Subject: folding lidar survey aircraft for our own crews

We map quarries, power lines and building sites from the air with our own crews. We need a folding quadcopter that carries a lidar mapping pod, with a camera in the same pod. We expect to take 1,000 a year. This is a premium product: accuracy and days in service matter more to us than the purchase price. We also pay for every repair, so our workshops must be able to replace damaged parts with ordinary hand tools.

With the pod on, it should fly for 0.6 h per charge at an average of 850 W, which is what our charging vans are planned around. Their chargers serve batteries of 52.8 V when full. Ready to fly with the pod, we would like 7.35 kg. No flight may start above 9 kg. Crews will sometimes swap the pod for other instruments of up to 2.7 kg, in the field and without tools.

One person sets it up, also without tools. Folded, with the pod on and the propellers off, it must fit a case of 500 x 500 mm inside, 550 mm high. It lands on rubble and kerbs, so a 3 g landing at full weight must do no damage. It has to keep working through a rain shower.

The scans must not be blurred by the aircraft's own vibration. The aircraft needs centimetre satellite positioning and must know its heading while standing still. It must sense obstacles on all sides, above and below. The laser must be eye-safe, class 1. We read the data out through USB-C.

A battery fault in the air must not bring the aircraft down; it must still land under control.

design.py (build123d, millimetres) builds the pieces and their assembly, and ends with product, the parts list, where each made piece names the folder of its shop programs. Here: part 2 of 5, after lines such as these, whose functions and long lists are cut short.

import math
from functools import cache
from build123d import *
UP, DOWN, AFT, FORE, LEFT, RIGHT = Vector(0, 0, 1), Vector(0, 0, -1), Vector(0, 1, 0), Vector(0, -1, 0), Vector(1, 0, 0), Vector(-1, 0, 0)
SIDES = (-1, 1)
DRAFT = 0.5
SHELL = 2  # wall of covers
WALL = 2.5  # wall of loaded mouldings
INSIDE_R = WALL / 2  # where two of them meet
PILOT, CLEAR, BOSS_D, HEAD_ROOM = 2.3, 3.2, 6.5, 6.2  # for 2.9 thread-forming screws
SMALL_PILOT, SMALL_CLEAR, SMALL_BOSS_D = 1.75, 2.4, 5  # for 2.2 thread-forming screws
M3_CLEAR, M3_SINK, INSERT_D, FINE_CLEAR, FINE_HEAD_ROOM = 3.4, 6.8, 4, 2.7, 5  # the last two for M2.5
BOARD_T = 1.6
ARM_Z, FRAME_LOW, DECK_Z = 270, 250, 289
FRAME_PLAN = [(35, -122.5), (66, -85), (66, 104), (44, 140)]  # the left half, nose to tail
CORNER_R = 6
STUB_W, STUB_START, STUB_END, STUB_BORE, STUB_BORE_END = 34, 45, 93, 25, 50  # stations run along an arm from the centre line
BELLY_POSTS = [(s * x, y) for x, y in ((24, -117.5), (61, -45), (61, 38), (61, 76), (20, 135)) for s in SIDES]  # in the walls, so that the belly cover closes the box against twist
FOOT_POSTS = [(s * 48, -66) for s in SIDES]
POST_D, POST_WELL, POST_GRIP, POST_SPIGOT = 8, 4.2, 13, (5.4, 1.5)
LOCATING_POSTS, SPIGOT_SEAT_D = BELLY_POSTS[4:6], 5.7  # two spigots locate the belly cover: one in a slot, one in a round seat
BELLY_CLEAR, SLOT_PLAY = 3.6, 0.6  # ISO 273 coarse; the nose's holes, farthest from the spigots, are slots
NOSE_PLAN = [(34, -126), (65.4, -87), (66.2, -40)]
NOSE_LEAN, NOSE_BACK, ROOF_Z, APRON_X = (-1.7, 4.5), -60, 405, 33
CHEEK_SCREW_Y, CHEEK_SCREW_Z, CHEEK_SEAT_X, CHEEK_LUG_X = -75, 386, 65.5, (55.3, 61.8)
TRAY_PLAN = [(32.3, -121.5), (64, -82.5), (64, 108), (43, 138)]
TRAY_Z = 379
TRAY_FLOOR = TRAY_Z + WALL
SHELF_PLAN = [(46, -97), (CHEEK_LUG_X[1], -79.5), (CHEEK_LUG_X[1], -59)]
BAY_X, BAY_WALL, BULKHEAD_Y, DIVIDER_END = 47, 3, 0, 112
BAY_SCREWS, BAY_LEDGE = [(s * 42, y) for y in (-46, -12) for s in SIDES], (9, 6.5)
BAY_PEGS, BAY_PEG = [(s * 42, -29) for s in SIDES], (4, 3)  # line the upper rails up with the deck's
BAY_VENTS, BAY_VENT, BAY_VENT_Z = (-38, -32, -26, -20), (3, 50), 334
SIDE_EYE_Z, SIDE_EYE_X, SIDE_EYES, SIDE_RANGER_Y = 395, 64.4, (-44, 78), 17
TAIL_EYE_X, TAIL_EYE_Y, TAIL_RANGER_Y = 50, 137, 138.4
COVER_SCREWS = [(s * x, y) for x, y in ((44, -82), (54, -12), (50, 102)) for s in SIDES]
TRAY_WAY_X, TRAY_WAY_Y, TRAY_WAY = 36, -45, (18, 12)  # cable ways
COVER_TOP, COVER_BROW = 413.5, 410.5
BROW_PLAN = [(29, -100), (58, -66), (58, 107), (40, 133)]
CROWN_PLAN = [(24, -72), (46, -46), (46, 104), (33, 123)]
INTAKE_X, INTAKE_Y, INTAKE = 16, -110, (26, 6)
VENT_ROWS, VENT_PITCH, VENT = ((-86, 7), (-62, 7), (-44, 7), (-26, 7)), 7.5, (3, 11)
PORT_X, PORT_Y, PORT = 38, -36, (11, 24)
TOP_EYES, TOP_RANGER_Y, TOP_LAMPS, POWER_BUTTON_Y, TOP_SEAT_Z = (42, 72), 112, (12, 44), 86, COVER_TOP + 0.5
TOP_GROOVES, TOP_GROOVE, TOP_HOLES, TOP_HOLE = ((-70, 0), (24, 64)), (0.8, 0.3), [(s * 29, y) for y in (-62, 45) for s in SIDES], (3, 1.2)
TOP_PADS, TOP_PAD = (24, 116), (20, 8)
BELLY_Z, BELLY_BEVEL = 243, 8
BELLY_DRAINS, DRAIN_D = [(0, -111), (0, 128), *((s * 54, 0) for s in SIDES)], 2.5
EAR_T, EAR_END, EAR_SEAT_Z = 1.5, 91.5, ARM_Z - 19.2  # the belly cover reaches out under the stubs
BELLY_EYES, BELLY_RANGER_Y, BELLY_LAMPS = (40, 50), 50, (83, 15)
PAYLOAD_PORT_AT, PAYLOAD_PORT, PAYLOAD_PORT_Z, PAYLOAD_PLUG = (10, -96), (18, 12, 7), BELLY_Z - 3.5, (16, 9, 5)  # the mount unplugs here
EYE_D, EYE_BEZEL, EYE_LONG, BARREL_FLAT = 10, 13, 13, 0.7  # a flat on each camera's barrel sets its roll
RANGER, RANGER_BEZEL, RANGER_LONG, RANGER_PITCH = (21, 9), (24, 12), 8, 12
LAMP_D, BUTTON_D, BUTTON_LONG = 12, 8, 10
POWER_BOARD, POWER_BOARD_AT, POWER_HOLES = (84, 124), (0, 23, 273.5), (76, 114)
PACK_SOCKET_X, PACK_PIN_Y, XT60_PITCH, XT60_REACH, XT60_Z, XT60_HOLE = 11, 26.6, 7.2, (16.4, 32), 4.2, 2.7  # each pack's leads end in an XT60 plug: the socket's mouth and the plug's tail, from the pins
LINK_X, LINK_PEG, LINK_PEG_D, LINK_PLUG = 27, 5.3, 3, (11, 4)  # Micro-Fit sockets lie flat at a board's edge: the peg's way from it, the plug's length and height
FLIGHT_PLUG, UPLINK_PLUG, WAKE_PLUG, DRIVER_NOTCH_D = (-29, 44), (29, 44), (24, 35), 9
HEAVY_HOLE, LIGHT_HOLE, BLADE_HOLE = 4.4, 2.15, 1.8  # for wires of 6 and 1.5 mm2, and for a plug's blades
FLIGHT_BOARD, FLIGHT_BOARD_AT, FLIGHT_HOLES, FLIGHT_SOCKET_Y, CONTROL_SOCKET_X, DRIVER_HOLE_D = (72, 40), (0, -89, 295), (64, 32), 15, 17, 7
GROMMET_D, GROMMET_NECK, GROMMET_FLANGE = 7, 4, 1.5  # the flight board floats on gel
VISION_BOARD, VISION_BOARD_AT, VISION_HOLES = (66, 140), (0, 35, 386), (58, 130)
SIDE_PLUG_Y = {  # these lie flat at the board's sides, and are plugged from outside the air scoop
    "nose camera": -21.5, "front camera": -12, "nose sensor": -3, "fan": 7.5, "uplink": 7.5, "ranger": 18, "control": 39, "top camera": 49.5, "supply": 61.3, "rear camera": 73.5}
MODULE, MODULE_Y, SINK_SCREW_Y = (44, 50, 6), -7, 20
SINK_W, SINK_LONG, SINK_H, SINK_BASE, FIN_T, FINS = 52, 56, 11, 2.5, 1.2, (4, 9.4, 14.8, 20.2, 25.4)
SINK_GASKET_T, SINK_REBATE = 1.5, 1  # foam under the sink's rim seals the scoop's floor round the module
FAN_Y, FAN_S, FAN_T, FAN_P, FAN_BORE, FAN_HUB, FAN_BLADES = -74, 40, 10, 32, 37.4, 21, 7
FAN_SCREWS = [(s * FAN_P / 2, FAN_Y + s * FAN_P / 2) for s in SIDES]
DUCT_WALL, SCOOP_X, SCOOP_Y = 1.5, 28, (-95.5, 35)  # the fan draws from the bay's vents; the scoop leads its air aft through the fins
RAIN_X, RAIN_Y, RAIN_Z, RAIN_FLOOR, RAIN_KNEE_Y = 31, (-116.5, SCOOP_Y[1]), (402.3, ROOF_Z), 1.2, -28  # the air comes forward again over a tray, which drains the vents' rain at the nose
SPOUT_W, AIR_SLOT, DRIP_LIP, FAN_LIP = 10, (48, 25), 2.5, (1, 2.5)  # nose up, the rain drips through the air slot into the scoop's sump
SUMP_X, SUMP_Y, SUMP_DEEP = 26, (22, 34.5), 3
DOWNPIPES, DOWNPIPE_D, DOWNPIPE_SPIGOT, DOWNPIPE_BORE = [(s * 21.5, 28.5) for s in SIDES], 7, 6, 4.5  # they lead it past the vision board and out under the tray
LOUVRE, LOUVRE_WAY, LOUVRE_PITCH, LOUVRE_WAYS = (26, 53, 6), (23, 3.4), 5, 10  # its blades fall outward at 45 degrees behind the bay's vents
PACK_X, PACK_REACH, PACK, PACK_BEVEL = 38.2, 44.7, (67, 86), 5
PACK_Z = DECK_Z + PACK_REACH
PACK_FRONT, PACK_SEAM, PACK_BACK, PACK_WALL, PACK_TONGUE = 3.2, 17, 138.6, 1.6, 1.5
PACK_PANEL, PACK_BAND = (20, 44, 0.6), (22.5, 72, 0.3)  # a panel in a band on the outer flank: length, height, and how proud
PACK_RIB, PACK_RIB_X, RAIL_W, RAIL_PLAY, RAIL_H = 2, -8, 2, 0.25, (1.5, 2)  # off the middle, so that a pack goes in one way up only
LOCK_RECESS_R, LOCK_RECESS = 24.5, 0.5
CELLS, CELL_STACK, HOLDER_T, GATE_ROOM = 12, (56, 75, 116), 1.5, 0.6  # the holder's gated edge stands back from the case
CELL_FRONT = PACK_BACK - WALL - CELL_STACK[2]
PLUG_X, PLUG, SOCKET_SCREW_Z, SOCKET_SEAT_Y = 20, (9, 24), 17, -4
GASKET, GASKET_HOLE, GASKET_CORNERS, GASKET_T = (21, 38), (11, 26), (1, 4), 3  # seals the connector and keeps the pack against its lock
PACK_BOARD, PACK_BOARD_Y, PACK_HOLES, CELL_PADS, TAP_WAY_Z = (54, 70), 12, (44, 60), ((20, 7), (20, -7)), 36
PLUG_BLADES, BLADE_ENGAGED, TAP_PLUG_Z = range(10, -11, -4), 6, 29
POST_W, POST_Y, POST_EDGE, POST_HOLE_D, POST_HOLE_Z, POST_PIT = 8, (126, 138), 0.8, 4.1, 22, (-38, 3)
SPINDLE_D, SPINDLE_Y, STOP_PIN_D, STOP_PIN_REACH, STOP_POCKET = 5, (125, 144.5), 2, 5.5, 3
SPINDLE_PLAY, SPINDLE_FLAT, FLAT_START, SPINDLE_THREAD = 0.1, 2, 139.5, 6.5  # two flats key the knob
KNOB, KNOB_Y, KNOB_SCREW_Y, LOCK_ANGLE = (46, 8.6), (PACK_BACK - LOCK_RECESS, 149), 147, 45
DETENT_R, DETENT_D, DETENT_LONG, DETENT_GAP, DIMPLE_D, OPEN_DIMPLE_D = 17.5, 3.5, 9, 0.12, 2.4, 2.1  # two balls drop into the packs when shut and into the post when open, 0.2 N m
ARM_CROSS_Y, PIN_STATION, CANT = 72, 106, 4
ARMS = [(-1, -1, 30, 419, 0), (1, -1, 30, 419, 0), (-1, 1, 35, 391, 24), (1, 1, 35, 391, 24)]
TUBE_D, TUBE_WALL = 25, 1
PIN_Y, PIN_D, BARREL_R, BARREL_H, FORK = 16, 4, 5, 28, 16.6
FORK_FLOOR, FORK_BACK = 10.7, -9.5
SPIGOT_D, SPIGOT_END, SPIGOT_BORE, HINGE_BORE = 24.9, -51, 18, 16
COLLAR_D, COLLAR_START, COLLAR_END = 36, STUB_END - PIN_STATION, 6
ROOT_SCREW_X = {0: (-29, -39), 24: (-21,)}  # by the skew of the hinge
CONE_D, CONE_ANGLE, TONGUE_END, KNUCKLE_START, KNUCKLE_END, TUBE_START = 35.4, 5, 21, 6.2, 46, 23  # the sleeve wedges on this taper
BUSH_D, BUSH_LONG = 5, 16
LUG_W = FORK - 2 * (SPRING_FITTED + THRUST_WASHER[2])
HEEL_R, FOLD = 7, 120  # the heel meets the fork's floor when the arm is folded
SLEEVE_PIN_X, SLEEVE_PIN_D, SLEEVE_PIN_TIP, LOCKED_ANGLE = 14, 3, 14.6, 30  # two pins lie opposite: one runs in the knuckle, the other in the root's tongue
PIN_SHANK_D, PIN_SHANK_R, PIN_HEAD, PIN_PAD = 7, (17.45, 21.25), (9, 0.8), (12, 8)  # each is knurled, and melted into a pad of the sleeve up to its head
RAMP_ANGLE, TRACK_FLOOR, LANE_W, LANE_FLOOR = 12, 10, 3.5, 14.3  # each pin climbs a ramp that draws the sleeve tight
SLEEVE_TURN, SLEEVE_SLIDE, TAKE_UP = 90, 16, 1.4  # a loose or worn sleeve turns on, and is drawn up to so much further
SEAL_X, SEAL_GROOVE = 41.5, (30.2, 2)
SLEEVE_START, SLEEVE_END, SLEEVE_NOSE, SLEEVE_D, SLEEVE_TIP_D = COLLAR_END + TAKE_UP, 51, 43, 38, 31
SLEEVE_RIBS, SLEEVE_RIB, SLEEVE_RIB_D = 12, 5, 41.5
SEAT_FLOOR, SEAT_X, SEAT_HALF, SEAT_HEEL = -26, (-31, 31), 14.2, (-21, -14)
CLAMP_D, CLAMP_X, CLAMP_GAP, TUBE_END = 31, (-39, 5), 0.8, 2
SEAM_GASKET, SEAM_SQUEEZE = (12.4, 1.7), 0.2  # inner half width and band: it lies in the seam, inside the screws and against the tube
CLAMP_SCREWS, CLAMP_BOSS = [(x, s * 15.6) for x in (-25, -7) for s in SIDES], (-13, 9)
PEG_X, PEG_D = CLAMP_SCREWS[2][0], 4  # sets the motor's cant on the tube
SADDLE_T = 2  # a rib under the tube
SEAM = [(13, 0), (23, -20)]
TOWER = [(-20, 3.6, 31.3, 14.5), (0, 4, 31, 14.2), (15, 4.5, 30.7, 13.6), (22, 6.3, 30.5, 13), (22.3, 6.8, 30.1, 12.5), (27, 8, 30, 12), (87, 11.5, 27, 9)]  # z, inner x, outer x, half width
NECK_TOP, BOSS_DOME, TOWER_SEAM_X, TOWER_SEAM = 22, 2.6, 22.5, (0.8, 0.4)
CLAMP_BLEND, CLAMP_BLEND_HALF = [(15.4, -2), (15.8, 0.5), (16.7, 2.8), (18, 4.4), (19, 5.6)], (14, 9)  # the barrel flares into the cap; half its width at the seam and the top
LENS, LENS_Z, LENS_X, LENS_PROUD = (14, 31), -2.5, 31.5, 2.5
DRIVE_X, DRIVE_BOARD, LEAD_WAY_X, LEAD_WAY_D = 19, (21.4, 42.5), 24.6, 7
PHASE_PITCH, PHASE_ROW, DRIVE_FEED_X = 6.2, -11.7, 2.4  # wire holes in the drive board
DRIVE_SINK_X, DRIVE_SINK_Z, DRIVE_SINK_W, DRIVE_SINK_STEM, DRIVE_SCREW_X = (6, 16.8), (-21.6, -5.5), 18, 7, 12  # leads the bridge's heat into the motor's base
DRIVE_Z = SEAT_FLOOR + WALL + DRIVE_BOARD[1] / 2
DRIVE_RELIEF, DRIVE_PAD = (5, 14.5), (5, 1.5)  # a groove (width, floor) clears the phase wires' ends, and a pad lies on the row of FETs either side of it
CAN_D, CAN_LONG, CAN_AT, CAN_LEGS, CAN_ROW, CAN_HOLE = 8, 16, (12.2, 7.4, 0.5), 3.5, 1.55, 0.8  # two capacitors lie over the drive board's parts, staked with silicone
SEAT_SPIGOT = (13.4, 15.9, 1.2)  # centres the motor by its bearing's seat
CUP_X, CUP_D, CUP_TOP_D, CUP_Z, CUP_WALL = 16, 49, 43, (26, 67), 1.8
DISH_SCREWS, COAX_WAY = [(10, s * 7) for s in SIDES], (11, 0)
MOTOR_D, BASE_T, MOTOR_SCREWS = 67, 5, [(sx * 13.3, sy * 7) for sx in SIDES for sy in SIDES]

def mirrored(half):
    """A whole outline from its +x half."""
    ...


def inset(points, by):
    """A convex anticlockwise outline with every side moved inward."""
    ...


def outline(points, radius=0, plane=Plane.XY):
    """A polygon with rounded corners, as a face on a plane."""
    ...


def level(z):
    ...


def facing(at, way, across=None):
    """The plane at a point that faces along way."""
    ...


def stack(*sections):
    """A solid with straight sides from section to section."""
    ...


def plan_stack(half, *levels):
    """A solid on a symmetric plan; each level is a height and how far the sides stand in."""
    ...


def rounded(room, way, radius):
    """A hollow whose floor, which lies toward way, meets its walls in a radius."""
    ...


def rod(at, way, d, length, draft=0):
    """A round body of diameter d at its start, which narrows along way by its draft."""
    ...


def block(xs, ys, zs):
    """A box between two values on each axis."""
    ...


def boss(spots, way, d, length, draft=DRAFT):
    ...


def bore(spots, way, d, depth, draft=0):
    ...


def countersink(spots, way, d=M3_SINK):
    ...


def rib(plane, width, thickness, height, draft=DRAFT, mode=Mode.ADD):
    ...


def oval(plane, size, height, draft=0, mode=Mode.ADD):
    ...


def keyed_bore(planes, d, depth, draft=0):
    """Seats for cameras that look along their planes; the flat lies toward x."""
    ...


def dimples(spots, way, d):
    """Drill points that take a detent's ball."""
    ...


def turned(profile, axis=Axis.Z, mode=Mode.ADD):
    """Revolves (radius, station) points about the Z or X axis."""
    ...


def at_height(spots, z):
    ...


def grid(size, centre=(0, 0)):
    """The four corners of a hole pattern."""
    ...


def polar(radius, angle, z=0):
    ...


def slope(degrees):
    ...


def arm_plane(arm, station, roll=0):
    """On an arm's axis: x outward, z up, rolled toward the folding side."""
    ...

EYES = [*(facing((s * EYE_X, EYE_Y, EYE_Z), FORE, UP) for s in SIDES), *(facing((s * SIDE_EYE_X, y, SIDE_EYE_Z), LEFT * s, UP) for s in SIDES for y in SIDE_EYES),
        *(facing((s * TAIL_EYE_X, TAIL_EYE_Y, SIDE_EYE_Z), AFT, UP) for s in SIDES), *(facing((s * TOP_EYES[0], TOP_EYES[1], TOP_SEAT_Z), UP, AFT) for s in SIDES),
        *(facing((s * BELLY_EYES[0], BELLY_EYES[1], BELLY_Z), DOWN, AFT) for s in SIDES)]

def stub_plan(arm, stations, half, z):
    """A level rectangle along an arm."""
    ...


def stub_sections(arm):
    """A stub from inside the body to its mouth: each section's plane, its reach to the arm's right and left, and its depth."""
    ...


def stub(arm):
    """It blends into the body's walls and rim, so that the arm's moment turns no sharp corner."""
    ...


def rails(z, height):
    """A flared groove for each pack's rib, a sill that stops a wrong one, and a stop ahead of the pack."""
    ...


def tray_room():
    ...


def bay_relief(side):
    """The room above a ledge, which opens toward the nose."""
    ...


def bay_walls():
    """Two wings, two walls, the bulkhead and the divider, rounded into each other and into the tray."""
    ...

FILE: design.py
def make_upper_frame():
    tail_eyes = [(s * TAIL_EYE_X, TAIL_EYE_Y, SIDE_EYE_Z) for s in SIDES]
    tail_ranger = facing((0, TAIL_RANGER_Y, SIDE_EYE_Z), FORE, LEFT)
    with BuildPart() as upper:
        add(plan_stack(TRAY_PLAN, (TRAY_Z, 0.3), (ROOF_Z, 0)))
        boss(tail_eyes, FORE, EYE_BEZEL + 2, 25, -4)
        oval(tail_ranger, (RANGER_BEZEL[0] + 2, RANGER_BEZEL[1] + 2), 1.5)
        for side in SIDES:
            boss([(side * SIDE_EYE_X, y, SIDE_EYE_Z) for y in SIDE_EYES], RIGHT * side, EYE_BEZEL + 2, 1.5, 0)
            oval(facing((side * SIDE_EYE_X, SIDE_RANGER_Y, SIDE_EYE_Z), RIGHT * side, AFT), (RANGER_BEZEL[0] + 2, RANGER_BEZEL[1] + 2), 1.5)
        add([tray_room(), block((-80, 80), (-130, NOSE_BACK + 0.2), (TRAY_Z - 1, ROOF_Z + 1))], mode=Mode.SUBTRACT)
        extrude(outline(mirrored(SHELF_PLAN), plane=level(TRAY_Z)), WALL)
        add(bay_walls())
        wing_y = NOSE_BACK + 0.2 + BAY_WALL / 2
        for side in SIDES:
            # a ledge for the screws from the deck
            section = [(BAY_X, DECK_Z), (BAY_X, TRAY_Z), (BAY_X - 4, TRAY_Z), (BAY_X - 4, DECK_Z + BAY_LEDGE[1] + 1), (BAY_X - BAY_LEDGE[0], DECK_Z + BAY_LEDGE[1] + 1), (BAY_X - BAY_LEDGE[0] + 0.1, DECK_Z)]
            extrude(outline([(side * x, z) for x, z in section], plane=Plane.XZ.offset(-BULKHEAD_Y)), BULKHEAD_Y - wing_y - 2)
            add(bay_relief(side), mode=Mode.SUBTRACT)
            for y in BAY_VENTS:
                oval(facing((side * (BAY_X + 2), y, BAY_VENT_Z), RIGHT * side, UP), BAY_VENT[::-1], 6, mode=Mode.SUBTRACT)
            # seats and windows for the battery sockets
            seats = [(side * PLUG_X, SOCKET_SEAT_Y, PACK_Z + s * SOCKET_SCREW_Z) for s in SIDES]
            boss(seats, AFT, SMALL_BOSS_D, BULKHEAD_Y - SOCKET_SEAT_Y, -1)
            bore(seats, AFT, SMALL_PILOT, 7)
            rib(facing((side * PLUG_X, BULKHEAD_Y - 2, PACK_Z), AFT, LEFT), PLUG[0] + 0.4, PLUG[1] + 0.4, 4, 0, Mode.SUBTRACT)
            # lugs for the nose shell's cheeks
            rib(facing((side * sum(CHEEK_LUG_X) / 2, CHEEK_SCREW_Y + 1, TRAY_FLOOR), UP, LEFT), CHEEK_LUG_X[1] - CHEEK_LUG_X[0], 10, 9)
            bore([(side * CHEEK_SEAT_X, CHEEK_SCREW_Y, CHEEK_SCREW_Z)], RIGHT * side, PILOT, CHEEK_SEAT_X - CHEEK_LUG_X[0])
            oval(facing((side * TRAY_WAY_X, TRAY_WAY_Y, TRAY_FLOOR), DOWN, AFT), TRAY_WAY, WALL, mode=Mode.SUBTRACT)
            oval(facing((side * SIDE_EYE_X, SIDE_RANGER_Y, SIDE_EYE_Z), RIGHT * side, AFT), (RANGER[0] + 0.2, RANGER[1] + 0.2), 4, mode=Mode.SUBTRACT)
        keyed_bore(EYES[2:6], EYE_D + 0.1, 4)
        keyed_bore(EYES[6:8], EYE_D + 0.3, 22, DRAFT)
        oval(tail_ranger, (RANGER[0] + 0.2, RANGER[1] + 0.2), 4, mode=Mode.SUBTRACT)
        bore(at_height(BAY_SCREWS, DECK_Z), UP, PILOT, BAY_LEDGE[1])
        bore(at_height(BAY_PEGS, DECK_Z), UP, BAY_PEG[0], BAY_PEG[1] + 0.5)
        # bosses for the top cover and the vision board, and holes for the fan
        boss(at_height(COVER_SCREWS, TRAY_FLOOR), UP, BOSS_D, ROOF_Z - TRAY_FLOOR)
        bore(at_height(COVER_SCREWS, ROOF_Z), DOWN, PILOT + 0.1, 13, DRAFT)
        vision = grid(VISION_HOLES, VISION_BOARD_AT)
        boss(at_height(vision, TRAY_FLOOR), UP, SMALL_BOSS_D, VISION_BOARD_AT[2] - TRAY_FLOOR)
        bore(at_height(vision, VISION_BOARD_AT[2]), DOWN, SMALL_PILOT, 5.6)
        bore(at_height(FAN_SCREWS, TRAY_FLOOR), DOWN, M3_CLEAR, WALL)
        bore(at_height(DOWNPIPES, TRAY_FLOOR), DOWN, DOWNPIPE_SPIGOT + 0.2, WALL)
        bore(at_height(grid(FLIGHT_HOLES, FLIGHT_BOARD_AT)[1::2], TRAY_FLOOR), DOWN, DRIVER_HOLE_D, WALL)  # a driver reaches the flight board's rear screws
        bore([(0, FAN_Y, TRAY_FLOOR)], DOWN, FAN_BORE, WALL)
        bore([(0, sum(POST_Y) / 2, TRAY_FLOOR)], DOWN, M3_CLEAR, WALL)
        rails(TRAY_Z, -RAIL_H[1])
    return upper.part


def cover_body(wall):
    """The top cover's outside, or with wall its inside."""
    levels = [(TRAY_PLAN, ROOF_Z - bool(wall), wall), (TRAY_PLAN, ROOF_Z + 2.5 - 0.6 * wall, 0.5 + 1.1 * wall), (BROW_PLAN, COVER_BROW - wall, 0.3 * wall), (CROWN_PLAN, COVER_TOP - wall, 0.2 * wall)]
    return stack(*(outline(inset(mirrored(plan), by), CORNER_R - wall / 2, level(z)) for plan, z, by in levels))


def cover_wells():
    return [rod(at, UP, HEAD_ROOM, 14, -1) for at in at_height(COVER_SCREWS, ROOF_Z + SHELL)]


def make_top_cover():
    eyes = [(s * TOP_EYES[0], TOP_EYES[1], TOP_SEAT_Z) for s in SIDES]
    with BuildPart() as wells:
        boss(at_height(COVER_SCREWS, ROOF_Z), UP, HEAD_ROOM + 3, 14, -1)
        add(cover_body(SHELL / 2), mode=Mode.INTERSECT)
    with BuildPart() as cover:
        add(cover_body(0))
        boss(eyes, DOWN, EYE_BEZEL + 3, 2.5, -25)
        add(cover_body(SHELL), mode=Mode.SUBTRACT)
        add(wells.part)
        add(cover_wells(), mode=Mode.SUBTRACT)
        bore(at_height(COVER_SCREWS, ROOF_Z), UP, CLEAR, SHELL + 1)
        with BuildSketch(level(ROOF_Z)):
            with Locations([(s * INTAKE_X, INTAKE_Y) for s in SIDES]):
                RectangleRounded(*INTAKE, 1)
            for y, count in VENT_ROWS:
                with Locations((0, y)), GridLocations(VENT_PITCH, 0, count, 1):
                    RectangleRounded(*VENT, 1)
            with Locations((0, TOP_RANGER_Y)):
                SlotOverall(RANGER[0] + 0.2, RANGER[1] + 0.2)
        extrude(amount=COVER_TOP - ROOF_Z, mode=Mode.SUBTRACT)
        with BuildSketch(level(COVER_TOP)):
            with Locations([(s * PORT_X, PORT_Y) for s in SIDES]):
                RectangleRounded(*PORT, 3)
        extrude(amount=-0.6, mode=Mode.SUBTRACT)
        with BuildSketch(level(COVER_TOP)):  # the pads beside the ranger, and the grooves in line with the vents
            with Locations([(s * TOP_PADS[0], TOP_PADS[1]) for s in SIDES]):
                RectangleRounded(*TOP_PAD, 2)
            for start, end in TOP_GROOVES:
                with Locations((0, (start + end) / 2)), GridLocations(VENT_PITCH, 0, VENT_ROWS[0][1], 1):
                    Rectangle(TOP_GROOVE[0], end - start)
            with Locations([(0, y) for y in TOP_LAMPS]):
                Circle(LAMP_D / 2 + 3.5, mode=Mode.SUBTRACT)
        extrude(amount=-TOP_GROOVE[1], mode=Mode.SUBTRACT)
        bore(at_height(TOP_HOLES, COVER_TOP), DOWN, *TOP_HOLE)
        keyed_bore(EYES[8:10], EYE_D + 0.1, 6)
        bore([(0, y, COVER_TOP) for y in TOP_LAMPS], DOWN, LAMP_D + 0.1, 3)
        bore([(0, POWER_BUTTON_Y, COVER_TOP)], DOWN, BUTTON_D + 0.1, 3)
    return cover.part


def belly_body(wall):
    return plan_stack(FRAME_PLAN, (BELLY_Z + wall, BELLY_BEVEL + 0.4 * wall), (FRAME_LOW - 2 + 0.4 * wall, 0.5 + wall), (FRAME_LOW + bool(wall), 0.35 + wall))


def belly_wells():
    return [rod(at, UP, HEAD_ROOM + 0.2, FRAME_LOW - SHELL - BELLY_Z, 1) for at in at_height(BELLY_POSTS, BELLY_Z)]


def belly_ear(arm):
    """It shuts a stub's pockets from below."""
    sections = []
    for plane, right, left, down in stub_sections(arm):
        under = max(-down, FRAME_LOW - ARM_Z)
        flank = [(2, max(EAR_T - down, under)), (2.3, under - EAR_T)]
        sections.append(outline([*((left - by, z) for by, z in flank), *((by - right, z) for by, z in flank[::-1])], plane=plane))
    with BuildPart() as ear:
        add(stack(*sections))
        add(stack(*(stub_plan(arm, (STUB_START, EAR_END - by), STUB_W + 5, z) for by, z in ((0.4, -STUB_W), (0, -STUB_W / 3)))), mode=Mode.INTERSECT)
        add([stub(arm), plan_stack(FRAME_PLAN, (FRAME_LOW, 0.35), (ARM_Z, 0))], mode=Mode.SUBTRACT)
    return ear.part


def ear_screw_heads():
    """Each ear is screwed to its hinge root, opposite the root's own screw."""
    return at_height([tuple(arm_plane(arm, PIN_STATION + ROOT_SCREW_X[arm[4]][0]).origin)[:2] for arm in ARMS], EAR_SEAT_Z)


def make_belly_cover():
    floor = BELLY_Z + SHELL
    with BuildPart() as wells:
        boss(at_height(BELLY_POSTS, BELLY_Z), UP, HEAD_ROOM + 3.4, FRAME_LOW - BELLY_Z, 1)
        add(belly_body(SHELL / 2), mode=Mode.INTERSECT)
    with BuildPart() as belly:
        add([belly_body(0), *(belly_ear(arm) for arm in ARMS)])
        add(belly_body(SHELL), mode=Mode.SUBTRACT)
        boss(ear_screw_heads(), UP, BOSS_D, ARM_Z - SPIGOT_D / 2 - EAR_SEAT_Z)
        bore(ear_screw_heads(), UP, BELLY_CLEAR, ARM_Z - EAR_SEAT_Z)
        bore(ear_screw_heads(), DOWN, HEAD_ROOM, EAR_T)
        bore(at_height(BELLY_DRAINS, BELLY_Z), UP, DRAIN_D, SHELL)
        add(wells.part)
        boss(at_height(LOCATING_POSTS, FRAME_LOW), UP, *POST_SPIGOT)
        boss(at_height(FOOT_POSTS, floor), UP, POST_D, FRAME_LOW - floor, 1)
        add(belly_wells(), mode=Mode.SUBTRACT)
        bore(at_height(BELLY_POSTS[2:] + FOOT_POSTS, BELLY_Z), UP, BELLY_CLEAR, FRAME_LOW + POST_SPIGOT[1] - BELLY_Z)
        for at in at_height(BELLY_POSTS[:2], FRAME_LOW):
            oval(facing(at, DOWN, AFT), (BELLY_CLEAR + SLOT_PLAY, BELLY_CLEAR), SHELL, mode=Mode.SUBTRACT)
        keyed_bore(EYES[10:], EYE_D + 0.1, SHELL)
        bore([(0, y, BELLY_Z) for y in BELLY_LAMPS], UP, LAMP_D + 0.1, SHELL)
        oval(facing((0, BELLY_RANGER_Y, BELLY_Z), UP, LEFT), (RANGER[0] + 0.2, RANGER[1] + 0.2), SHELL, mode=Mode.SUBTRACT)
        rib(facing((*PAYLOAD_PORT_AT, BELLY_Z), UP, LEFT), PAYLOAD_PORT[0] + 0.2, PAYLOAD_PORT[1] + 0.2, SHELL, 0, Mode.SUBTRACT)
    return belly.part


def sink_section():
    half = [(SINK_W / 2, 0), (SINK_W / 2, SINK_H), (FINS[-1] - FIN_T / 2, SINK_H), (FINS[-1] - FIN_T / 2, SINK_BASE)]
    for x in FINS[-2::-1]:
        half += [(x + FIN_T / 2, SINK_BASE), (x + FIN_T / 2, SINK_H), (x - FIN_T / 2, SINK_H), (x - FIN_T / 2, SINK_BASE)]
    return mirrored(half)


def make_heat_sink():
    with BuildPart() as sink:
        extrude(outline(sink_section(), plane=Plane.XZ), SINK_LONG / 2, both=True)
        bore([(0, s * SINK_SCREW_Y, 0) for s in SIDES], UP, M3_CLEAR, SINK_BASE)
    return sink.part


SCOOP_Z = TRAY_FLOOR + FAN_T


def under_rain_tray(lift=0):
    """All that lies below the rain tray's floor, which falls toward the nose."""
    front, back = RAIN_Z
    fall = (back - front) / (RAIN_KNEE_Y - RAIN_Y[0])
    points = [(RAIN_Y[0] - 30, front - 30 * fall + lift), (RAIN_KNEE_Y, back + lift), (RAIN_Y[1] + 30, back + lift), (RAIN_Y[1] + 30, TRAY_Z - 30), (RAIN_Y[0] - 30, TRAY_Z - 30)]
    return Solid.extrude(outline(points, plane=Plane.YZ.offset(-60)), LEFT * 120)


def trough(half, ys, zs, wall=0):
    """A duct's outside, or with wall its inside; it is widest at the second height."""
    lean = abs(zs[1] - zs[0]) * slope(DRAFT + 0.1)
    return stack(*(outline(mirrored([(half - by, ys[0] + by), (half - by, ys[1] - by)]), 3 - wall, level(z)) for z, by in zip(zs, (wall + lean, wall))))


def sump(wall=0):
    """Its outside, or with wall its inside."""
    return trough(SUMP_X, SUMP_Y, (SCOOP_Z - SUMP_DEEP + wall, SCOOP_Z + SHELL + wall), wall)


def downpipe_bores():
    return [rod(at, DOWN, DOWNPIPE_BORE, SCOOP_Z - TRAY_Z + 1, 1) for at in at_height(DOWNPIPES, SCOOP_Z)]

def make_air_scoop():
    floor, low = SCOOP_Z + SHELL, SCOOP_Z - SUMP_DEEP
    with BuildPart() as scoop:
        add(trough(SCOOP_X, SCOOP_Y, (SCOOP_Z, ROOF_Z)))
        add(rounded(trough(SCOOP_X, SCOOP_Y, (floor, ROOF_Z), DUCT_WALL), DOWN, DUCT_WALL / 2), mode=Mode.SUBTRACT)
        add(under_rain_tray(-0.1), mode=Mode.INTERSECT)
        add(sump())
        boss(at_height(DOWNPIPES, low), DOWN, DOWNPIPE_D, low - TRAY_FLOOR, 1)
        boss(at_height(DOWNPIPES, TRAY_FLOOR), DOWN, DOWNPIPE_SPIGOT, WALL + 0.5, 1)
        add([rounded(sump(DUCT_WALL), DOWN, DUCT_WALL / 2), *downpipe_bores()], mode=Mode.SUBTRACT)
        boss([(0, FAN_Y, floor)], UP, FAN_BORE + 2 * FAN_LIP[0] + 0.2, FAN_LIP[1], 1)
        bore([(0, FAN_Y, SCOOP_Z)], UP, FAN_BORE, SHELL + FAN_LIP[1], -1)
        bore(at_height(FAN_SCREWS, SCOOP_Z), UP, M3_CLEAR, SHELL)
        rib(facing((0, MODULE_Y, SCOOP_Z), UP, LEFT), MODULE[0] + 0.6, MODULE[1] + 0.6, SHELL, 0, Mode.SUBTRACT)
        rib(facing((0, MODULE_Y, floor - SINK_REBATE), UP, LEFT), SINK_W + 0.4, SINK_LONG + 0.4, SINK_REBATE + DUCT_WALL / 2, 0, Mode.SUBTRACT)
    return scoop.part


SINK_GASKET = ((SINK_W, SINK_LONG), (MODULE[0] + 1, MODULE[1] + 1), (1, 1), SINK_GASKET_T)


def make_sink_gasket():
    return foam_frame(*SINK_GASKET)


def slanted(size, z, widen, radius=0):
    """A prism through the louvre's depth, which rises at 45 degrees."""
    (wide, high), deep = size, LOUVRE[2]
    return stack(*(outline(mirrored([(wide / 2 + by, z + x - by), (wide / 2 + by, z + x + high + by)]), radius, Plane.YZ.offset(x)) for x, by in ((0, 0), (deep, widen))))


def make_vent_louvre():
    with BuildPart() as louvre:
        add(slanted(LOUVRE[:2], -SHELL, -0.15))
        add([slanted(LOUVRE_WAY, LOUVRE_PITCH * k, 0.15, DUCT_WALL / 2) for k in range(LOUVRE_WAYS)], mode=Mode.SUBTRACT)
    return louvre.part


def rain_room():
    """The tray's inside with its spout."""
    with BuildPart() as room:
        add(trough(RAIN_X, RAIN_Y, (RAIN_Z[0], COVER_TOP), DUCT_WALL))
        add(under_rain_tray(RAIN_FLOOR), mode=Mode.SUBTRACT)
        foot = room.edges().filter_by(lambda edge: edge.bounding_box().max.Z < RAIN_Z[1] + 2 * RAIN_FLOOR and abs(edge.center().Y - RAIN_KNEE_Y) > 1)
        fillet(foot.sort_by(Axis.X).sort_by(Axis.Y), RAIN_FLOOR / 2)
        add(block((RAIN_FLOOR - SPOUT_W / 2, SPOUT_W / 2 - RAIN_FLOOR), (-130, RAIN_Y[0] + 3), (RAIN_Z[0] - 1, COVER_TOP)) - under_rain_tray(RAIN_FLOOR))
    return room.part


def make_rain_tray():
    floor, spout_end, (wide, edge) = RAIN_Z[1] + RAIN_FLOOR, NOSE_PLAN[0][1] + NOSE_LEAN[1], AIR_SLOT
    with BuildPart() as tray:
        add(trough(RAIN_X, RAIN_Y, (COVER_TOP, RAIN_Z[0] - 1)))
        add(cover_body(SHELL) + block((-40, 40), (-130, 40), (TRAY_Z, ROOF_Z)), mode=Mode.INTERSECT)
        add(block((-SPOUT_W / 2, SPOUT_W / 2), (spout_end, RAIN_Y[0] + 1), (RAIN_Z[0] - 1, ROOF_Z)))
        add([under_rain_tray(), rain_room()], mode=Mode.SUBTRACT)
        rib(facing((0, edge - RAIN_FLOOR / 2, RAIN_Z[1]), DOWN, LEFT), wide + 2 * RAIN_FLOOR, RAIN_FLOOR, DRIP_LIP, 3)
        add(block((-wide / 2, wide / 2), (edge, RAIN_Y[1] - DUCT_WALL - 0.3), (RAIN_Z[1], floor + RAIN_FLOOR)), mode=Mode.SUBTRACT)
        add(block((-0.7, 0.7), (RAIN_Y[1] - 2, RAIN_Y[1]), (COVER_TOP - SHELL - 1.6, COVER_TOP)), mode=Mode.SUBTRACT)  # for the beacon's lead
    return tray.part


def board(size, holes=None, wires=(), hole_d=SMALL_CLEAR):
    with BuildPart() as bare:
        with BuildSketch():
            RectangleRounded(*size, 2 if holes else 1)
            if holes:
                with GridLocations(*holes, 2, 2):
                    Circle(hole_d / 2, mode=Mode.SUBTRACT)
        extrude(amount=BOARD_T)
        for spots, d in wires:
            bore(at_height(spots, 0), UP, d, BOARD_T)
    return bare.part


def pack_pins():
    """Minus and plus of the right pack's socket, then of the left one's."""
    return [(side * PACK_SOCKET_X + pole * XT60_PITCH / 2, PACK_PIN_Y) for side in SIDES for pole in SIDES]


def make_power_board():  # its notches let a driver reach the upper frame's screws
    pegs, notches = [(s * LINK_X, POWER_BOARD[1] / 2 - LINK_PEG) for s in SIDES], [(x, POWER_BOARD_AT[1] - y) for x, y in BAY_SCREWS[2:]]
    return board(POWER_BOARD, POWER_HOLES, [(pack_pins(), XT60_HOLE), (pegs, LINK_PEG_D), (notches, DRIVER_NOTCH_D)])


def make_flight_board():
    return board(FLIGHT_BOARD, FLIGHT_HOLES, hole_d=GROMMET_NECK)


def make_vision_board():
    peg, pipes = (LINK_PEG - VISION_BOARD[0] / 2, SIDE_PLUG_Y["supply"] - VISION_BOARD_AT[1]), [(x, y - VISION_BOARD_AT[1]) for x, y in DOWNPIPES]
    return board(VISION_BOARD, VISION_HOLES, [([peg], LINK_PEG_D), (pipes, DOWNPIPE_D + 0.6)])


def make_battery_board():
    return board(PACK_BOARD, PACK_HOLES, [(CELL_PADS, HEAVY_HOLE), ([(PLUG_X - PACK_X, y) for y in PLUG_BLADES], BLADE_HOLE)])


def make_drive_board():
    legs = [(side * CAN_AT[1] + pole * CAN_LEGS / 2, CAN_ROW) for side in SIDES for pole in SIDES]
    return board(DRIVE_BOARD, None, [([(s * DRIVE_FEED_X, 0) for s in SIDES] + [(n * PHASE_PITCH, PHASE_ROW) for n in (-1, 0, 1)], LIGHT_HOLE), (legs, CAN_HOLE)])


# ---------------------------------------------------------------- batteries: x and z from the left pack's middle

def pack_body(*levels):
    """Each level is a y and how far the sides stand in."""
    w, h = PACK[0] / 2, PACK[1] / 2
    section = [(w - PACK_BEVEL, -h), (w, PACK_BEVEL - h), (w, h - PACK_BEVEL), (w - PACK_BEVEL, h), (-w, h), (-w, -h)]
    return stack(*(outline(inset(section, by), max(3.5 - by, 1.2), Plane.XZ.offset(-y)) for y, by in levels))


PACK_TAPER = (PACK_BACK - PACK_SEAM) * slope(DRAFT + 0.05)


def case_room():
    return rounded(pack_body((PACK_SEAM - 1, PACK_WALL), (PACK_BACK - WALL, PACK_WALL + PACK_TAPER)), AFT, PACK_WALL / 2)


def make_battery_case():
    w, nose = PACK[0] / 2, PACK[1] / 2 - 0.2
    flank = [(PACK_SEAM, nose), (PACK_SEAM + 4, PACK_REACH), (PACK_BACK - 6, PACK_REACH)]
    with BuildPart() as case:
        add(pack_body((PACK_SEAM, 0), (PACK_BACK - 1, PACK_TAPER), (PACK_BACK, PACK_TAPER + 1)))
        extrude(outline([*flank, *((y, -z) for y, z in flank[::-1])], plane=Plane.YZ.offset(PACK_RIB_X)), PACK_RIB / 2, both=True)  # guide ribs
        for long, high, proud in (PACK_BAND, PACK_PANEL):
            rib(facing((w - 1, PACK_SEAM, 0), AFT, LEFT), 2 + 2 * proud, high, long, DRAFT + 0.05)
        add(case_room(), mode=Mode.SUBTRACT)
        bore([(-PACK_X, PACK_BACK, 0)], FORE, 2 * LOCK_RECESS_R, LOCK_RECESS)
        dimples([(DETENT_R - PACK_X, KNOB_Y[0], 0)], FORE, DIMPLE_D)
    return case.part


def lid_room():
    return rounded(pack_body((PACK_FRONT + PACK_WALL, PACK_WALL + 1.5), (PACK_SEAM + 3, PACK_WALL + 1.2)), FORE, PACK_WALL / 2)


def make_battery_lid():
    with BuildPart() as lid:
        add(pack_body((PACK_FRONT, 1.3), (PACK_FRONT + 1, 0.3), (PACK_SEAM, 0)))
        add(pack_body((PACK_SEAM, PACK_WALL + 0.1), (PACK_SEAM + PACK_TONGUE, PACK_WALL + 0.2)))  # tongue for the weld
        add(lid_room(), mode=Mode.SUBTRACT)
        rib(facing((PLUG_X - PACK_X, PACK_FRONT, 0), AFT, LEFT), PLUG[0] + 1, PLUG[1] + 1, PACK_WALL, 0, Mode.SUBTRACT)
    return lid.part


def make_cell_holder():  # carries the board on the cells, so that it is screwed, soldered and plugged from the open front
    face, seat = CELL_FRONT - HOLDER_T, PACK_BOARD_Y + BOARD_T
    screws = [(x, seat, z) for x, z in grid(PACK_HOLES)]
    with BuildPart() as holder:
        plate = pack_body((face, PACK_WALL + 0.35), (CELL_FRONT, PACK_WALL + 0.3))
        add(plate & plate.translate(RIGHT * GATE_ROOM))
        boss(screws, AFT, SMALL_BOSS_D, face - seat, -1)
        bore(screws, AFT, SMALL_PILOT + 0.05, CELL_FRONT - seat - 0.8, DRAFT)
        oval(facing((CELL_PADS[0][0], face, 0), AFT, UP), (2 * CELL_PADS[0][1] + 8, 8), HOLDER_T, mode=Mode.SUBTRACT)
        oval(facing((0, face, TAP_WAY_Z), AFT, LEFT), (22, 4.5), HOLDER_T, mode=Mode.SUBTRACT)
    return holder.part


def foam_frame(outside, hole, corners, thick):
    with BuildPart() as gasket:
        with BuildSketch():
            RectangleRounded(*outside, corners[1])
            RectangleRounded(*hole, corners[0], mode=Mode.SUBTRACT)
        extrude(amount=thick)
    return gasket.part


def make_socket_gasket():
    return foam_frame(GASKET, GASKET_HOLE, GASKET_CORNERS, GASKET_T)


def stop_pocket():
    """The corners of the quadrant in which the lock's stop pin swings, about the spindle."""
    apex = STOP_PIN_D / 2 * math.sqrt(2)
    return [(0, apex), (-10, apex - 10), (10, apex - 10)]


def make_lock_post():
    middle = sum(POST_Y) / 2
    with BuildPart() as post:
        add(block((-POST_W / 2, POST_W / 2), POST_Y, (DECK_Z, TRAY_Z)))
        chamfer(post.edges().filter_by(Axis.Z).group_by(Axis.Y)[-1], POST_EDGE)
        dimples([(0, POST_Y[1], PACK_Z + s * DETENT_R) for s in SIDES], FORE, OPEN_DIMPLE_D)
        bore([(0, POST_Y[1], PACK_Z + POST_PIT[0])], FORE, POST_PIT[1], POST_PIT[1])
        bore([(0, POST_Y[0], PACK_Z)], AFT, SPINDLE_D + SPINDLE_PLAY, POST_Y[1] - POST_Y[0])
        extrude(outline([(x, PACK_Z + z) for x, z in stop_pocket()], plane=Plane.XZ.offset(-POST_Y[0])), -STOP_POCKET, mode=Mode.SUBTRACT)
        bore([(0, POST_Y[0], PACK_Z + s * POST_HOLE_Z) for s in SIDES], AFT, POST_HOLE_D, POST_Y[1] - POST_Y[0])
        bore([(0, middle, DECK_Z)], UP, 3, 9)
        bore([(0, middle, TRAY_Z)], DOWN, 3, 9)
    return post.part


STOP_PIN_Y = POST_Y[0] + STOP_POCKET - STOP_PIN_D / 2


def make_lock_spindle():
    r, (start, end) = SPINDLE_D / 2, SPINDLE_Y
    with BuildPart() as spindle:
        turned([(0, start), (r - 0.3, start), (r, start + 0.3), (r, end - 0.4), (r - 0.4, end), (0, end)])
        bore([(-r, 0, STOP_PIN_Y)], LEFT, STOP_PIN_D - 0.02, SPINDLE_D)
        add([block((s * SPINDLE_FLAT, s * (r + 1)), (-r, r), (FLAT_START, end)) for s in SIDES], mode=Mode.SUBTRACT)
        bore([(0, 0, end)], DOWN, 2.5, SPINDLE_THREAD)
    return spindle.part


def knob_well():
    return rod((0, 0, KNOB_SCREW_Y - KNOB_Y[0]), UP, FINE_HEAD_ROOM, KNOB_Y[1] - KNOB_SCREW_Y + 1)


def make_lock_knob():
    depth, seat = KNOB_Y[1] - KNOB_Y[0], SPINDLE_Y[1] - KNOB_Y[0]
    with BuildPart() as knob:
        oval(Plane.XY, KNOB, depth, 4)
        fillet(knob.edges().group_by(Axis.Z)[-1], 0.8)
        chamfer(knob.edges().group_by(Axis.Z)[0], POST_EDGE)
        for side in SIDES:
            oval(Plane((side * 9.4, 0, 0)), (9.2, KNOB[1] - 3.6), depth - SHELL, 4, Mode.SUBTRACT)
        bore([(s * DETENT_R, 0, 0) for s in SIDES], UP, DETENT_D + 0.2, DETENT_LONG + DETENT_GAP, DRAFT)
        bore([(0, 0, 0)], UP, SPINDLE_D + 0.15, seat, DRAFT)
        key = block((SPINDLE_FLAT + 0.03, SPINDLE_D / 2 + 0.2), (-1.8, 1.8), (FLAT_START - KNOB_Y[0] + 0.2, seat))
        add([key.rotate(Axis.Z, LOCK_ANGLE + turn) for turn in (0, 180)])
        bore([(0, 0, seat)], UP, FINE_CLEAR, depth)
        add(knob_well(), mode=Mode.SUBTRACT)
    return knob.part


# ---------------------------------------------------------------- arms

def cone_r(x):
    """The radius under the sleeve: a wedge as long as the root's tongue, then only the sleeve's draft."""
    return CONE_D / 2 - (min(x, TONGUE_END) - COLLAR_END) * slope(CONE_ANGLE) - max(x - TONGUE_END, 0) * slope(DRAFT + 0.05)


ROOT_OUTSIDE = [(SPIGOT_D / 2 - 0.7, SPIGOT_END), (SPIGOT_D / 2, SPIGOT_END + 0.7), (SPIGOT_D / 2, COLLAR_START), (COLLAR_D / 2 - 0.5, COLLAR_START), (COLLAR_D / 2, COLLAR_START + 0.5),
                (COLLAR_D / 2, COLLAR_END), (cone_r(COLLAR_END), COLLAR_END), (cone_r(TONGUE_END - 1), TONGUE_END - 1), (cone_r(TONGUE_END) - 1, TONGUE_END)]
ROOT_INSIDE = [(SPIGOT_BORE / 2 + 0.5, SPIGOT_END), (SPIGOT_BORE / 2, SPIGOT_END + 0.5), (SPIGOT_BORE / 2, FORK_BACK - 3), (HINGE_BORE / 2, FORK_BACK - 0.5), (HINGE_BORE / 2, TONGUE_END)]
ROOT_HOLES = [(x, skew) for skew in (0, -ARMS[2][4], ARMS[2][4]) for x in ROOT_SCREW_X[abs(skew)]]


def root_hole_ways():
    """Where each screw hole enters the spigot, and which way it runs."""
    ways = [(x, Vector(0, math.sin(math.radians(a)), math.cos(math.radians(a))) * s) for x, a in ROOT_HOLES for s in SIDES]
    return [(LEFT * x - way * (SPIGOT_D / 2), way) for x, way in ways]


def make_hinge_root():
    with BuildPart() as root:
        turned(ROOT_OUTSIDE + ROOT_INSIDE[::-1], Axis.X)
        with BuildSketch(level(-BARREL_H / 2)):
            with Locations((0, PIN_Y)):
                Circle(BARREL_R)
                Rectangle(2 * BARREL_R, PIN_Y - 10, align=(Align.CENTER, Align.MAX))
        extrude(amount=BARREL_H)
        add(block((COLLAR_END, TONGUE_END + 1), (0, 30), (-30, 30)), mode=Mode.SUBTRACT)
        with BuildSketch(Plane.XZ.offset(-FORK_FLOOR)):
            with Locations((FORK_BACK, 0)):
                RectangleRounded(30, FORK, 3, align=(Align.MIN, Align.CENTER))
        extrude(amount=-20, mode=Mode.SUBTRACT)
        bore([(0, PIN_Y, -BARREL_H / 2)], UP, PIN_D - 0.02, BARREL_H)
        for at, way in root_hole_ways():
            bore([at], way, 3, 5)
        add(OPPOSITE * bayonet(), mode=Mode.SUBTRACT)
    return root.part


KNUCKLE_OUTSIDE = [(cone_r(KNUCKLE_START), KNUCKLE_START), (cone_r(TONGUE_END), TONGUE_END), (cone_r(KNUCKLE_END - 1), KNUCKLE_END - 1), (cone_r(KNUCKLE_END) - 1, KNUCKLE_END)]
KNUCKLE_INSIDE = [(HINGE_BORE / 2, KNUCKLE_START), (HINGE_BORE / 2, TUBE_START), (TUBE_D / 2 + 0.05, TUBE_START), (TUBE_D / 2 + 0.05, KNUCKLE_END - 0.5), (TUBE_D / 2 + 0.55, KNUCKLE_END)]
SHOULDER_X = TONGUE_END + 0.3
LOCKED, OPPOSITE = Rot(-LOCKED_ANGLE, 0, 0), Rot(180 - LOCKED_ANGLE, 0, 0)  # z along either pin of the sleeve when the arm is locked, y when it is free
RAMP_Y = (-9, TRACK_FLOOR)


def ramp_x(y):
    """The flank on which the sleeve's pin bears."""
    return SLEEVE_PIN_X + SLEEVE_PIN_D / 2 / math.cos(math.radians(RAMP_ANGLE)) + y * slope(RAMP_ANGLE)


TRACK_X = (SLEEVE_PIN_X - SLEEVE_PIN_D / 2 - TAKE_UP, ramp_x(RAMP_Y[1]))
TRACK_END, LANE_END = -SLEEVE_PIN_D / 2 - 0.1, SLEEVE_PIN_X + SLEEVE_SLIDE + SLEEVE_PIN_D / 2 + 0.05


def ramp_outline():
    return [(TRACK_X[0], RAMP_Y[0]), *((ramp_x(y), y) for y in RAMP_Y), (TRACK_X[1], 20), (TRACK_X[0], 20)]


def lug_outline():
    """The knuckle's lug: round about the pin, with a heel that stops the fold."""
    heel = 180 + math.degrees(math.asin((PIN_Y - FORK_FLOOR) / HEEL_R)) - FOLD
    tangent = heel + math.degrees(math.acos(BARREL_R / HEEL_R))
    pin = Vector(0, PIN_Y)
    return [Vector(KNUCKLE_START, PIN_Y + BARREL_R - 2), pin + polar(HEEL_R, heel), pin + polar(BARREL_R, tangent), pin + polar(BARREL_R, 270), Vector(KNUCKLE_START, PIN_Y - BARREL_R)]


def lane():
    with BuildPart() as way:
        oval(facing(((SLEEVE_PIN_X + LANE_END) / 2, LANE_FLOOR, TRACK_END + LANE_W / 2), AFT, LEFT), (LANE_END - SLEEVE_PIN_X, LANE_W), 5)
    return way.part


def bayonet():
    """The way of a sleeve's pin: down the ramp, on round a quarter turn, then along the arm."""
    with BuildPart() as way:
        extrude(outline(ramp_outline(), plane=level(TRACK_FLOOR)), 10)
        extrude(outline([(x, z) for x, z in zip((*TRACK_X, *TRACK_X[::-1]), (TRACK_END, TRACK_END, 20, 20))], LANE_W / 2, Plane.XZ.offset(-TRACK_FLOOR)), -10)
        add(lane())
    return way.part


def make_knuckle():
    back, heel, tangent, under, foot = lug_outline()
    with BuildPart() as knuckle:
        turned(KNUCKLE_OUTSIDE + KNUCKLE_INSIDE[::-1], Axis.X)
        turned([(r, SEAL_X + s * SEAL_GROOVE[1] / 2) for r, s in ((SEAL_GROOVE[0] / 2, -1), (20, -1), (20, 1), (SEAL_GROOVE[0] / 2, 1))], Axis.X, Mode.SUBTRACT)
        add(block((0, SHOULDER_X), (-30, 0), (-30, 30)), mode=Mode.SUBTRACT)
        with BuildSketch():
            with BuildLine():
                Polyline(under, foot, back, heel, tangent)
                RadiusArc(tangent, under, -BARREL_R)
            make_face()
        extrude(amount=LUG_W / 2, both=True)
        bore([(0, PIN_Y, -LUG_W / 2)], UP, BUSH_D - 0.02, LUG_W)
        add([LOCKED * bayonet(), OPPOSITE * lane()], mode=Mode.SUBTRACT)
    return knuckle.part


def make_lock_sleeve():
    lip, wedge_end = SLEEVE_END - WALL - 1, TONGUE_END - 1.2
    with BuildPart() as sleeve:
        turned([(cone_r(wedge_end), wedge_end), (cone_r(SLEEVE_START + 0.4), SLEEVE_START + 0.4), (cone_r(SLEEVE_START) + 0.4, SLEEVE_START), (SLEEVE_D / 2 + 0.4, SLEEVE_START), (SLEEVE_D / 2, SLEEVE_NOSE + 1),
                (SLEEVE_TIP_D / 2, SLEEVE_END), (TUBE_D / 2 + 0.3, SLEEVE_END), (TUBE_D / 2 + 0.3, lip + 1), (cone_r(lip) - 1.2, lip), (cone_r(lip - 1.3) + 0.1, lip - 1.3)], Axis.X)
        for k in range(SLEEVE_RIBS):
            grip = [(SLEEVE_START, SLEEVE_RIB_D / 2, SLEEVE_RIB), (SLEEVE_NOSE - 3, SLEEVE_RIB_D / 2 - 0.35, SLEEVE_RIB - 0.7), (SLEEVE_NOSE + 0.5, SLEEVE_D / 2 - 0.3, SLEEVE_RIB - 1)]
            sections = [outline(mirrored([(w / 2 + 0.5, SLEEVE_D / 2 - 1.2), (w / 2 - 0.4, r)]), plane=Plane.YZ.offset(x)) for x, r, w in grip]
            add(stack(*sections).rotate(Axis.X, 360 / SLEEVE_RIBS * k))
        (wide, reach), seat = PIN_PAD, PIN_SHANK_R[1]
        land = [(SLEEVE_START, seat + 0.3, wide), (SLEEVE_PIN_X + reach, seat + 0.1, wide - 0.4), (SLEEVE_PIN_X + reach + 4, SLEEVE_RIB_D / 2 - 0.6, SLEEVE_RIB - 1.5)]
        pin_pad = stack(*(outline(mirrored([(w / 2 + 0.3, SLEEVE_D / 2 - 1.4), (w / 2 - 0.4, r)]), plane=Plane.YZ.offset(x)) for x, r, w in land))
        for side in SIDES:
            add(pin_pad.rotate(Axis.X, 90 - 90 * side))
            bore([(SLEEVE_PIN_X, 0, side * seat)], DOWN * side, PIN_SHANK_D - 0.08, 5.5)
            bore([(SLEEVE_PIN_X, 0, side * seat)], UP * side, PIN_HEAD[0] + 0.2, 1)
    return sleeve.part


SLEEVE_PIN_OUTSIDE = [(SLEEVE_PIN_D / 2 - 0.2, SLEEVE_PIN_TIP), (SLEEVE_PIN_D / 2, SLEEVE_PIN_TIP + 0.2), (SLEEVE_PIN_D / 2, PIN_SHANK_R[0]), (PIN_SHANK_D / 2 - 0.3, PIN_SHANK_R[0]), (PIN_SHANK_D / 2, PIN_SHANK_R[0] + 0.3),
                      (PIN_SHANK_D / 2, PIN_SHANK_R[1]), (PIN_HEAD[0] / 2, PIN_SHANK_R[1]), (PIN_HEAD[0] / 2, PIN_SHANK_R[1] + PIN_HEAD[1])]


def make_sleeve_pin():
    with BuildPart() as pin:
        turned([(0, SLEEVE_PIN_TIP), *SLEEVE_PIN_OUTSIDE, (0, SLEEVE_PIN_OUTSIDE[-1][1])])
    return pin.part


def under_seam(gap=0):
    """All that lies below the seam between a motor seat and its cap."""
    (x0, z0), (x1, z1) = SEAM
    points = [(-90, z0 + gap), (x0 + gap, z0 + gap), (x1 + gap, z1 + gap), (90, z1 + gap), (90, -90), (-90, -90)]
    return Solid.extrude(outline(points, plane=Plane.XZ.offset(-90)), FORE * 180)


def seat_section(z, x0, x1, half, wall=0):
    return outline(mirrored([(half - wall, x0 + wall), (half - wall, x1 - wall)]), max(3.5 - wall, 1.5), Plane((0, 0, z), FORE, UP))


def seat_body(wall):
    """The seat's tub, or with wall its inside."""
    heel, knee = SEAT_HEEL
    return stack(seat_section(SEAT_FLOOR + wall, heel, SEAT_X[1] - 0.25, SEAT_HALF - 0.25, wall), seat_section(knee + wall / 2, SEAT_X[0] + 0.15 + wall / 2, SEAT_X[1] - 0.13, SEAT_HALF - 0.13, wall),
                 seat_section(1, SEAT_X[0] + wall / 2, SEAT_X[1], SEAT_HALF, wall))


def tube_bed():
    return rod((CLAMP_X[0] - 1, 0, 0), LEFT, TUBE_D, TUBE_END - CLAMP_X[0] + 1.5)


def clamp_barrel():
    r = CLAMP_D / 2
    turned([(0, CLAMP_X[0]), (r - 1, CLAMP_X[0]), (r, CLAMP_X[0] + 1), (r, CLAMP_X[1] - 1.5), (r - 1.5, CLAMP_X[1]), (0, CLAMP_X[1])], Axis.X)


def domed_boss():
    with BuildPart() as dome:
        boss([(0, 0, 0)], DOWN, BOSS_D, 1 - CLAMP_BOSS[0], 1)
        fillet(dome.edges().sort_by(Axis.Z)[0], BOSS_DOME)
    return dome.part


def seat_rooms():
    """The tub's inside either side of the saddle, with rounded corners."""
    floor = SEAT_FLOOR + WALL
    with BuildPart() as rooms:
        add(seat_body(WALL))
        rib(facing((PEG_X, 0, floor), UP, AFT), 2 * SEAT_HALF, SADDLE_T, 2 - floor, mode=Mode.SUBTRACT)
        bounds = rooms.faces().filter_by(lambda face: face.center().Z < floor + 0.1 or abs(face.center().X - PEG_X) < SADDLE_T / 2 + 0.1)
        fillet([edge for edge in rooms.edges() if edge in bounds.edges() and edge.center().Z < 0], INSIDE_R)
    return rooms.solids()


def make_motor_seat():
    floor = SEAT_FLOOR + WALL
    with BuildPart() as seat:
        add(seat_body(0))
        clamp_barrel()
        add([Pos(at) * domed_boss() for at in CLAMP_SCREWS])
        add(seat_rooms(), mode=Mode.SUBTRACT)
        for side in SIDES:  # slots for the drive board
            for x in (DRIVE_X - 0.8, DRIVE_X + BOARD_T + 0.8):
                rib(facing((x, side * 11.2, floor), UP, LEFT), 1.3, 3, 7)
        add(under_seam(), mode=Mode.INTERSECT)
        add(tube_bed(), mode=Mode.SUBTRACT)
        boss([(PEG_X, 0, floor)], UP, PEG_D, 2 - TUBE_D / 2 - floor)
        bore(at_height(CLAMP_SCREWS, 0), DOWN, PILOT + 0.1, -CLAMP_BOSS[0] - 1.5, DRAFT)
        bore(at_height(MOTOR_SCREWS, SEAT_FLOOR), UP, M3_CLEAR, WALL)
        bore([(LEAD_WAY_X, 0, SEAT_FLOOR)], UP, LEAD_WAY_D, WALL + INSIDE_R)
        add(ring(*SEAT_SPIGOT, SEAT_FLOOR - SEAT_SPIGOT[2]))
        add(block((DRIVE_SINK_X[0] - 0.7, DRIVE_SINK_X[1] + 0.2), (-DRIVE_SINK_STEM / 2 - 0.2, DRIVE_SINK_STEM / 2 + 0.2), (SEAT_FLOOR - SEAT_SPIGOT[2], floor)), mode=Mode.SUBTRACT)
    return seat.part

def make_seat_gasket():
    (inside, band), end = SEAM_GASKET, SEAT_X[1] - 0.1
    with BuildPart() as gasket:
        for grown, mode in ((band, Mode.ADD), (0, Mode.SUBTRACT)):
            plan = mirrored([(inside + grown, CLAMP_X[0] - 10), (inside + grown, end - band + grown)])
            extrude(outline(plan, 1.7 + grown, Plane((0, 0, SEAT_FLOOR), FORE, UP)), 2 - SEAT_FLOOR, mode=mode)
        add(under_seam(CLAMP_GAP + SEAM_SQUEEZE / 2), mode=Mode.INTERSECT)
        add(under_seam(-SEAM_SQUEEZE / 2), mode=Mode.SUBTRACT)
        split(bisect_by=Plane.YZ.offset(CLAMP_X[0] + 0.5))
    return gasket.part


def drive_sink_section():
    """A head that lies against the bridge, on a stem that stands on the motor's base."""
    low, high = DRIVE_SINK_Z
    return mirrored([(DRIVE_SINK_STEM / 2, SEAT_FLOOR), (DRIVE_SINK_STEM / 2, low), (DRIVE_SINK_W / 2, low), (DRIVE_SINK_W / 2, high)])


def make_drive_sink():
    top = [(DRIVE_SCREW_X, 0, DRIVE_SINK_Z[1])]
    with BuildPart() as sink:
        extrude(outline(drive_sink_section(), plane=Plane.YZ.offset(DRIVE_SINK_X[0])), DRIVE_SINK_X[1] - DRIVE_SINK_X[0])
        rib(facing((DRIVE_RELIEF[1], 0, DRIVE_Z + PHASE_ROW), LEFT, AFT), DRIVE_SINK_W, DRIVE_RELIEF[0], DRIVE_X - DRIVE_RELIEF[1], 0, Mode.SUBTRACT)
        bore(top, DOWN, M3_CLEAR, DRIVE_SINK_Z[1] - SEAT_FLOOR)
        countersink(top, DOWN)
    return sink.part


def cap_body(rows, wall):
    """A cap's upright part, or with wall its inside."""
    last = len(rows) - 1
    return stack(*(seat_section(z - wall * (k == last) - bool(wall) * (k == 0), x0, x1, half, wall) for k, (z, x0, x1, half) in enumerate(rows)))


NECK = [*TOWER[:2], (NECK_TOP, 4.5, 30.6, 13.6)]


def seat_cap(rows):
    """The features that the front and the rear caps share."""
    lamp = facing((LENS_X, 0, LENS_Z), RIGHT, AFT)
    with BuildPart() as stops:  # ribs that hold the drive board down, and against its pads
        for side in SIDES:
            rib(facing((DRIVE_X + BOARD_T + 0.85, side * 11.5, DRIVE_Z + DRIVE_BOARD[1] / 2 - 6), UP, LEFT), 1.3, 4, 50, -DRAFT)
            rib(facing((DRIVE_X + BOARD_T / 2, side * 11.5, SEAT_FLOOR + WALL + DRIVE_BOARD[1] + 0.1), UP, LEFT), 1.4, 4, 50, -DRAFT)
        add(cap_body(rows, SHELL / 2), mode=Mode.INTERSECT)
    with BuildPart() as blend:
        (_, start), (top, end) = CLAMP_BLEND[0], CLAMP_BLEND[-1]
        turned([(0, start), *CLAMP_BLEND, (0, end)], Axis.X)
        extrude(outline(mirrored(list(zip(CLAMP_BLEND_HALF, (0, top + 1)))), plane=Plane.YZ), top, both=True, mode=Mode.INTERSECT)
    add([cap_body(rows, 0), blend.part])
    clamp_barrel()
    boss(at_height(CLAMP_SCREWS, 0), UP, BOSS_D, CLAMP_BOSS[1], 1)
    rib(lamp, LENS[0] + 1, LENS[1] + 1, 1.5, 0)
    add([cap_body(rows, SHELL), under_seam(CLAMP_GAP), tube_bed()], mode=Mode.SUBTRACT)
    bore([(TUBE_END, 0, 0)], LEFT, TUBE_D - 3, 5)
    add(stops.part)
    bore(at_height(CLAMP_SCREWS, 0), UP, CLEAR, CLAMP_BOSS[1] + 1, -DRAFT)
    rib(lamp, LENS[0] - 2.8, LENS[1] - 2.8, 4, 0, Mode.SUBTRACT)


def make_antenna_tower():
    with BuildPart() as tower:
        seat_cap(TOWER)
        wide, deep = TOWER_SEAM  # a seam runs up either flank
        for side in SIDES:
            vees = ([(TOWER_SEAM_X, side * (half - deep)), *((TOWER_SEAM_X + s * wide, side * (half + deep)) for s in SIDES)] for *_, half in TOWER)
            add(stack(*(outline(vee, plane=level(row[0])) for vee, row in zip(vees, TOWER))), mode=Mode.SUBTRACT)
    return tower.part


def make_rear_cap():
    with BuildPart() as cap:
        seat_cap(NECK)
        boss(at_height(DISH_SCREWS, NECK_TOP - SHELL), DOWN, SMALL_BOSS_D, 3, 1)
        bore(at_height(DISH_SCREWS, NECK_TOP), DOWN, SMALL_PILOT, 6, -DRAFT)
        bore([(*COAX_WAY, NECK_TOP)], DOWN, 3, SHELL)
    return cap.part


DISH_LEDGE_Z = CUP_Z[0] + 1.5
